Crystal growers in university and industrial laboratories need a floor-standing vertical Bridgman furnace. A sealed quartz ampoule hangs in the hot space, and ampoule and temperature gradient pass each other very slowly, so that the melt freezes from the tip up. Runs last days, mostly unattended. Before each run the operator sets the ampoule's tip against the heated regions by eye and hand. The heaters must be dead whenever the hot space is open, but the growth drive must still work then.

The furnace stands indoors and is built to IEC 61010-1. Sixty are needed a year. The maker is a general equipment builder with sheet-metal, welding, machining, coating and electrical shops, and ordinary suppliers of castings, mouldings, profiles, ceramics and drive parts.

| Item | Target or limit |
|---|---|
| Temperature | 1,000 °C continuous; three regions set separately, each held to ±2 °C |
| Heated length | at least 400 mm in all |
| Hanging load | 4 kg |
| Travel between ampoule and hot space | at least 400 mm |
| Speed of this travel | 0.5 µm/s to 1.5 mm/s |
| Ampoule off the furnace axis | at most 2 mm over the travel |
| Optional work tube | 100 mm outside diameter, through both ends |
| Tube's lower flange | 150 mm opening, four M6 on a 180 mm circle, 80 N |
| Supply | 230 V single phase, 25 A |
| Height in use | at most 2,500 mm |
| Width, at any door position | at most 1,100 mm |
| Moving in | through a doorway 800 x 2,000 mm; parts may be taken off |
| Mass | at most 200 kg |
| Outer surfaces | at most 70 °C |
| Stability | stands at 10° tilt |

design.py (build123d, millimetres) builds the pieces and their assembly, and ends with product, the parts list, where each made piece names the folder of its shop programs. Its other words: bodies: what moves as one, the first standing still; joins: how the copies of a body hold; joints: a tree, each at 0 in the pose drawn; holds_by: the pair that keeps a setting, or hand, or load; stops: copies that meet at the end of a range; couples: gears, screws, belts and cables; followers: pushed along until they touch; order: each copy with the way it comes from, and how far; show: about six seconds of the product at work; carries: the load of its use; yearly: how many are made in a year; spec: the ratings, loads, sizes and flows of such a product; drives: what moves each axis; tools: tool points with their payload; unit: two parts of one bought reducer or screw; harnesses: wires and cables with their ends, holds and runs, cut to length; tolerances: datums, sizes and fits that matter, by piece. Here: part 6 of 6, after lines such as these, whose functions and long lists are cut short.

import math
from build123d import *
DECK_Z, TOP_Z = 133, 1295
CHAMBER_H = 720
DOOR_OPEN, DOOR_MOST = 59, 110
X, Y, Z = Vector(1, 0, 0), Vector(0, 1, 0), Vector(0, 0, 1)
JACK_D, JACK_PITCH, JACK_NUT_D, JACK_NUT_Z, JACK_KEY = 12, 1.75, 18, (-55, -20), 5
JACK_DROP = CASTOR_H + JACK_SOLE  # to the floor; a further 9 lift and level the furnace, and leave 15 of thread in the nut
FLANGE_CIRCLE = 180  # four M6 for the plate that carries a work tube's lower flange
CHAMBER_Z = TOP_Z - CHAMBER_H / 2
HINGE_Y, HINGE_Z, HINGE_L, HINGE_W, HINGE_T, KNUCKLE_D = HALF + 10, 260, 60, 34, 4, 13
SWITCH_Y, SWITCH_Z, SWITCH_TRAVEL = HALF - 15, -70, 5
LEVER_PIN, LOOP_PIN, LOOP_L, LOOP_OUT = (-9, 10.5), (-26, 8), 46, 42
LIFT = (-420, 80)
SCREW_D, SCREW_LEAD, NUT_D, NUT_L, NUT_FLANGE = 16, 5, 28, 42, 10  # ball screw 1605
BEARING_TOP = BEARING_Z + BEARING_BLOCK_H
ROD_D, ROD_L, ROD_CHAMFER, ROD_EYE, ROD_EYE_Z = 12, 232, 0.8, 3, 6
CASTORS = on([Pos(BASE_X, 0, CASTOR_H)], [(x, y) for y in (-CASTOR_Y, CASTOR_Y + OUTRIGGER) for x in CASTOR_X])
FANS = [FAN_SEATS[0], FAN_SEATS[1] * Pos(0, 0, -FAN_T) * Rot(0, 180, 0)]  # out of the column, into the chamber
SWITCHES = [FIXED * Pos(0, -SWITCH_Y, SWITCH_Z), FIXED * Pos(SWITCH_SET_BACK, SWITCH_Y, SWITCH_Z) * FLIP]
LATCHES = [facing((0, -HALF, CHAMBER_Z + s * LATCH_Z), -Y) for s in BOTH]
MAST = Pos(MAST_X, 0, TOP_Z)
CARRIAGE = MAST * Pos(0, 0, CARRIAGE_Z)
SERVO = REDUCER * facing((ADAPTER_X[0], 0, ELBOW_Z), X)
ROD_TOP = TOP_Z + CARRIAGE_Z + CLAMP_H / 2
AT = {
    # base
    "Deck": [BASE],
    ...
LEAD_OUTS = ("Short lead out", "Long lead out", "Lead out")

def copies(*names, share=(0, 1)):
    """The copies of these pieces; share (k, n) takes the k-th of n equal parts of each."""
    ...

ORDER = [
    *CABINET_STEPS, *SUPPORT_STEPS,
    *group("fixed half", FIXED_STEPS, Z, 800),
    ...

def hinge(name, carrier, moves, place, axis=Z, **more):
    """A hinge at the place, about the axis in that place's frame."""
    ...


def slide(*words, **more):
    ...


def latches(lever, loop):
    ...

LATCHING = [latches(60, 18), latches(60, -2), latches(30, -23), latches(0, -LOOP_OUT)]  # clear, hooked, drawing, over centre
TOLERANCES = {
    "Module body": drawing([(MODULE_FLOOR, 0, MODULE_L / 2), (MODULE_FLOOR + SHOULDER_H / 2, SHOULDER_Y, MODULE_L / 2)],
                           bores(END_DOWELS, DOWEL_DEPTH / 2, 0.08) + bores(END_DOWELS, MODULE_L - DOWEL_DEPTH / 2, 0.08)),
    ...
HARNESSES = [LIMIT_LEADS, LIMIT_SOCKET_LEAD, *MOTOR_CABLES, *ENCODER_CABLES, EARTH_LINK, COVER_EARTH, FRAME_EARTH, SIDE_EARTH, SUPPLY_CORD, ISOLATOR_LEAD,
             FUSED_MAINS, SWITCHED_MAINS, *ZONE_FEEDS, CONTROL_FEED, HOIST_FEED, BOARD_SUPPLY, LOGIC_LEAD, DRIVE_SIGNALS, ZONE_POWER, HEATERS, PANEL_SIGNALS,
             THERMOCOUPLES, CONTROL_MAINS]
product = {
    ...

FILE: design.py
    "joints": [
        {"name": "lift", "type": "slide", "on": "frame", "moves": "carriage", "at": list(CARRIAGE.position), "axis": [0, 0, 1], "range": list(LIFT),
         "holds_by": ["Servo motor-1", "Servo shaft-1"]},  # the motor's spring-applied brake
        hinge("screw", "frame", "screw", MAST * Pos(0, 0, BEARING_TOP)),
        hinge("motor", "frame", "rotor", SERVO),
        hinge("door", "frame", "door", Pos(0, HINGE_Y, CHAMBER_Z), range=[-DOOR_OPEN, DOOR_MOST - DOOR_OPEN]),
        *[slide(f"door switch {k}", "frame", f"plunger {k}", place, -X, range=[-SWITCH_TRAVEL - 1, 0]) for k, place in enumerate(SWITCHES, 1)],
        *[hinge(f"lever {k}", "frame", f"lever {k}", place * Pos(LEVER_PIN[0], 0, LEVER_PIN[1]), Y, range=[0, 70], holds_by="hand")
          for k, place in enumerate(LATCHES, 1)],
        *[hinge(f"loop {k}", f"lever {k}", f"loop {k}", place, -Y, range=[-LOOP_OUT, 18], holds_by="hand") for k, place in enumerate(AT["Latch loop"], 1)],
        *[hinge(f"fan {k}", "frame", f"impeller {k}", place) for k, place in enumerate(FANS, 1)],
        hinge("isolator", "frame", "knob", AT["Isolator knob"][0], range=[0, 90], holds_by=["Isolator-1", "Isolator knob-1"]),
        *[hinge(f"swivel {k}", "frame", f"castor {k}", place) for k, place in enumerate(CASTORS, 1)],
        *[hinge(f"wheel {k}", f"castor {k}", f"wheel {k}", place) for k, place in enumerate(AT["Castor wheel"], 1)],
        *[hinge(f"thumbwheel {k}", f"castor {k}", f"thumbwheel {k}", place, range=[0, int(360 * JACK_DROP / JACK_PITCH)]) for k, place in enumerate(AT["Castor nut"], 1)],
        *[slide(f"foot {k}", f"castor {k}", f"foot {k}", place, range=[-JACK_DROP, 0]) for k, place in enumerate(AT["Castor foot"], 1)],
    ],
    "stops": [
        {"joint": "door", "at": -DOOR_OPEN, "between": ["Zone block-2", "Fixed zone block-2"]},
        {"joint": "door", "at": DOOR_MOST - DOOR_OPEN, "between": ["Hinge door leaf-1", "Chamber rear wall-1"]},
    ],
    "couples": [
        {"follows": "screw", "drive": "lift", "ratio": -360 / SCREW_LEAD, "between": ["Ball screw-1", "Ball nut-1"], "unit": True},
        {"follows": "motor", "drive": "screw", "ratio": 100, "between": ["Reducer input-1", "Reducer output-1"], "unit": True},
        *[{"follows": f"foot {k}", "drive": f"thumbwheel {k}", "ratio": -JACK_PITCH / 360, "between": [f"Castor foot-{k}", f"Castor nut-{k}"]} for k in range(1, 5)],
    ],
    "followers": [{"joint": f"door switch {k}", "between": [f"Switch plunger-{k}", f"Door {side} wall-1"], "toward": 1} for k, side in enumerate(("rear", "front"), 1)],
    "drives": [
        # The coupling slips at 0.3 N m: 340 N on the 5 lead, 290 after the drag of seals and wipers. Carriage and payload ask 0.08 N m of it.
        {"joint": "lift", "by": ["Servo motor-1", "Servo shaft-1"], "rated": 290, "peak": 340, "speed": 2, "brake": True},  # 2 mm/s is 2400 rpm
        *[{"joint": f"fan {k}", "by": [f"Fan frame-{k}", f"Fan impeller-{k}"], "rated": 0.015, "peak": 0.02, "speed": 15600, "brake": False} for k in (1, 2)],
    ],
    "tools": [{"on": "Hanging rod-1", "at": [0, 0, ROD_TOP - ROD_L], "payload_kg": 5}],
    "carries": [{"on": ["Hanging rod-1"], "newtons": 50}, {"on": ["Support plate-1"], "newtons": 100}],
    "harnesses": HARNESSES,
    "tolerances": TOLERANCES,
    "order": ORDER,
    "show": [
        {"move": {"door": -DOOR_OPEN, "lift": LIFT[1], **LATCHING[0]}, "seconds": 1.2},
        *[{"move": move, "seconds": 0.2} for move in LATCHING[1:]],
        {"move": {"lift": LIFT[0], "fan 1": 1440, "fan 2": 1440}, "seconds": 2},
        {"move": {"lift": 0, "fan 1": 2160, "fan 2": 2160}, "seconds": 1},
        *[{"move": move, "seconds": 0.15} for move in LATCHING[-2::-1]],
        {"move": {"door": 0, **latches(0, 0)}, "seconds": 1},
    ],
    "spec": {
        "size": [None, None, 2235],
        "grams": 170000,
        "volts": 230, "watts": 4500, "range_c": [100, 1200], "ip": 20,
        "hot": {**dict.fromkeys(copies("Heating coil", "Coil link"), 1200), **dict.fromkeys(copies(*LEAD_OUTS), 220)},  # lead-outs: at their terminals
        "mates": [["End block-1", "quick coupling 100", [0, 0, TOP_Z], [0, 0, 1]], ["End block-2", "quick coupling 100", [0, 0, TOP_Z - CHAMBER_H], [0, 0, -1]],
                  ["Support plate-1", f"PCD {FLANGE_CIRCLE}"]],
    },
}
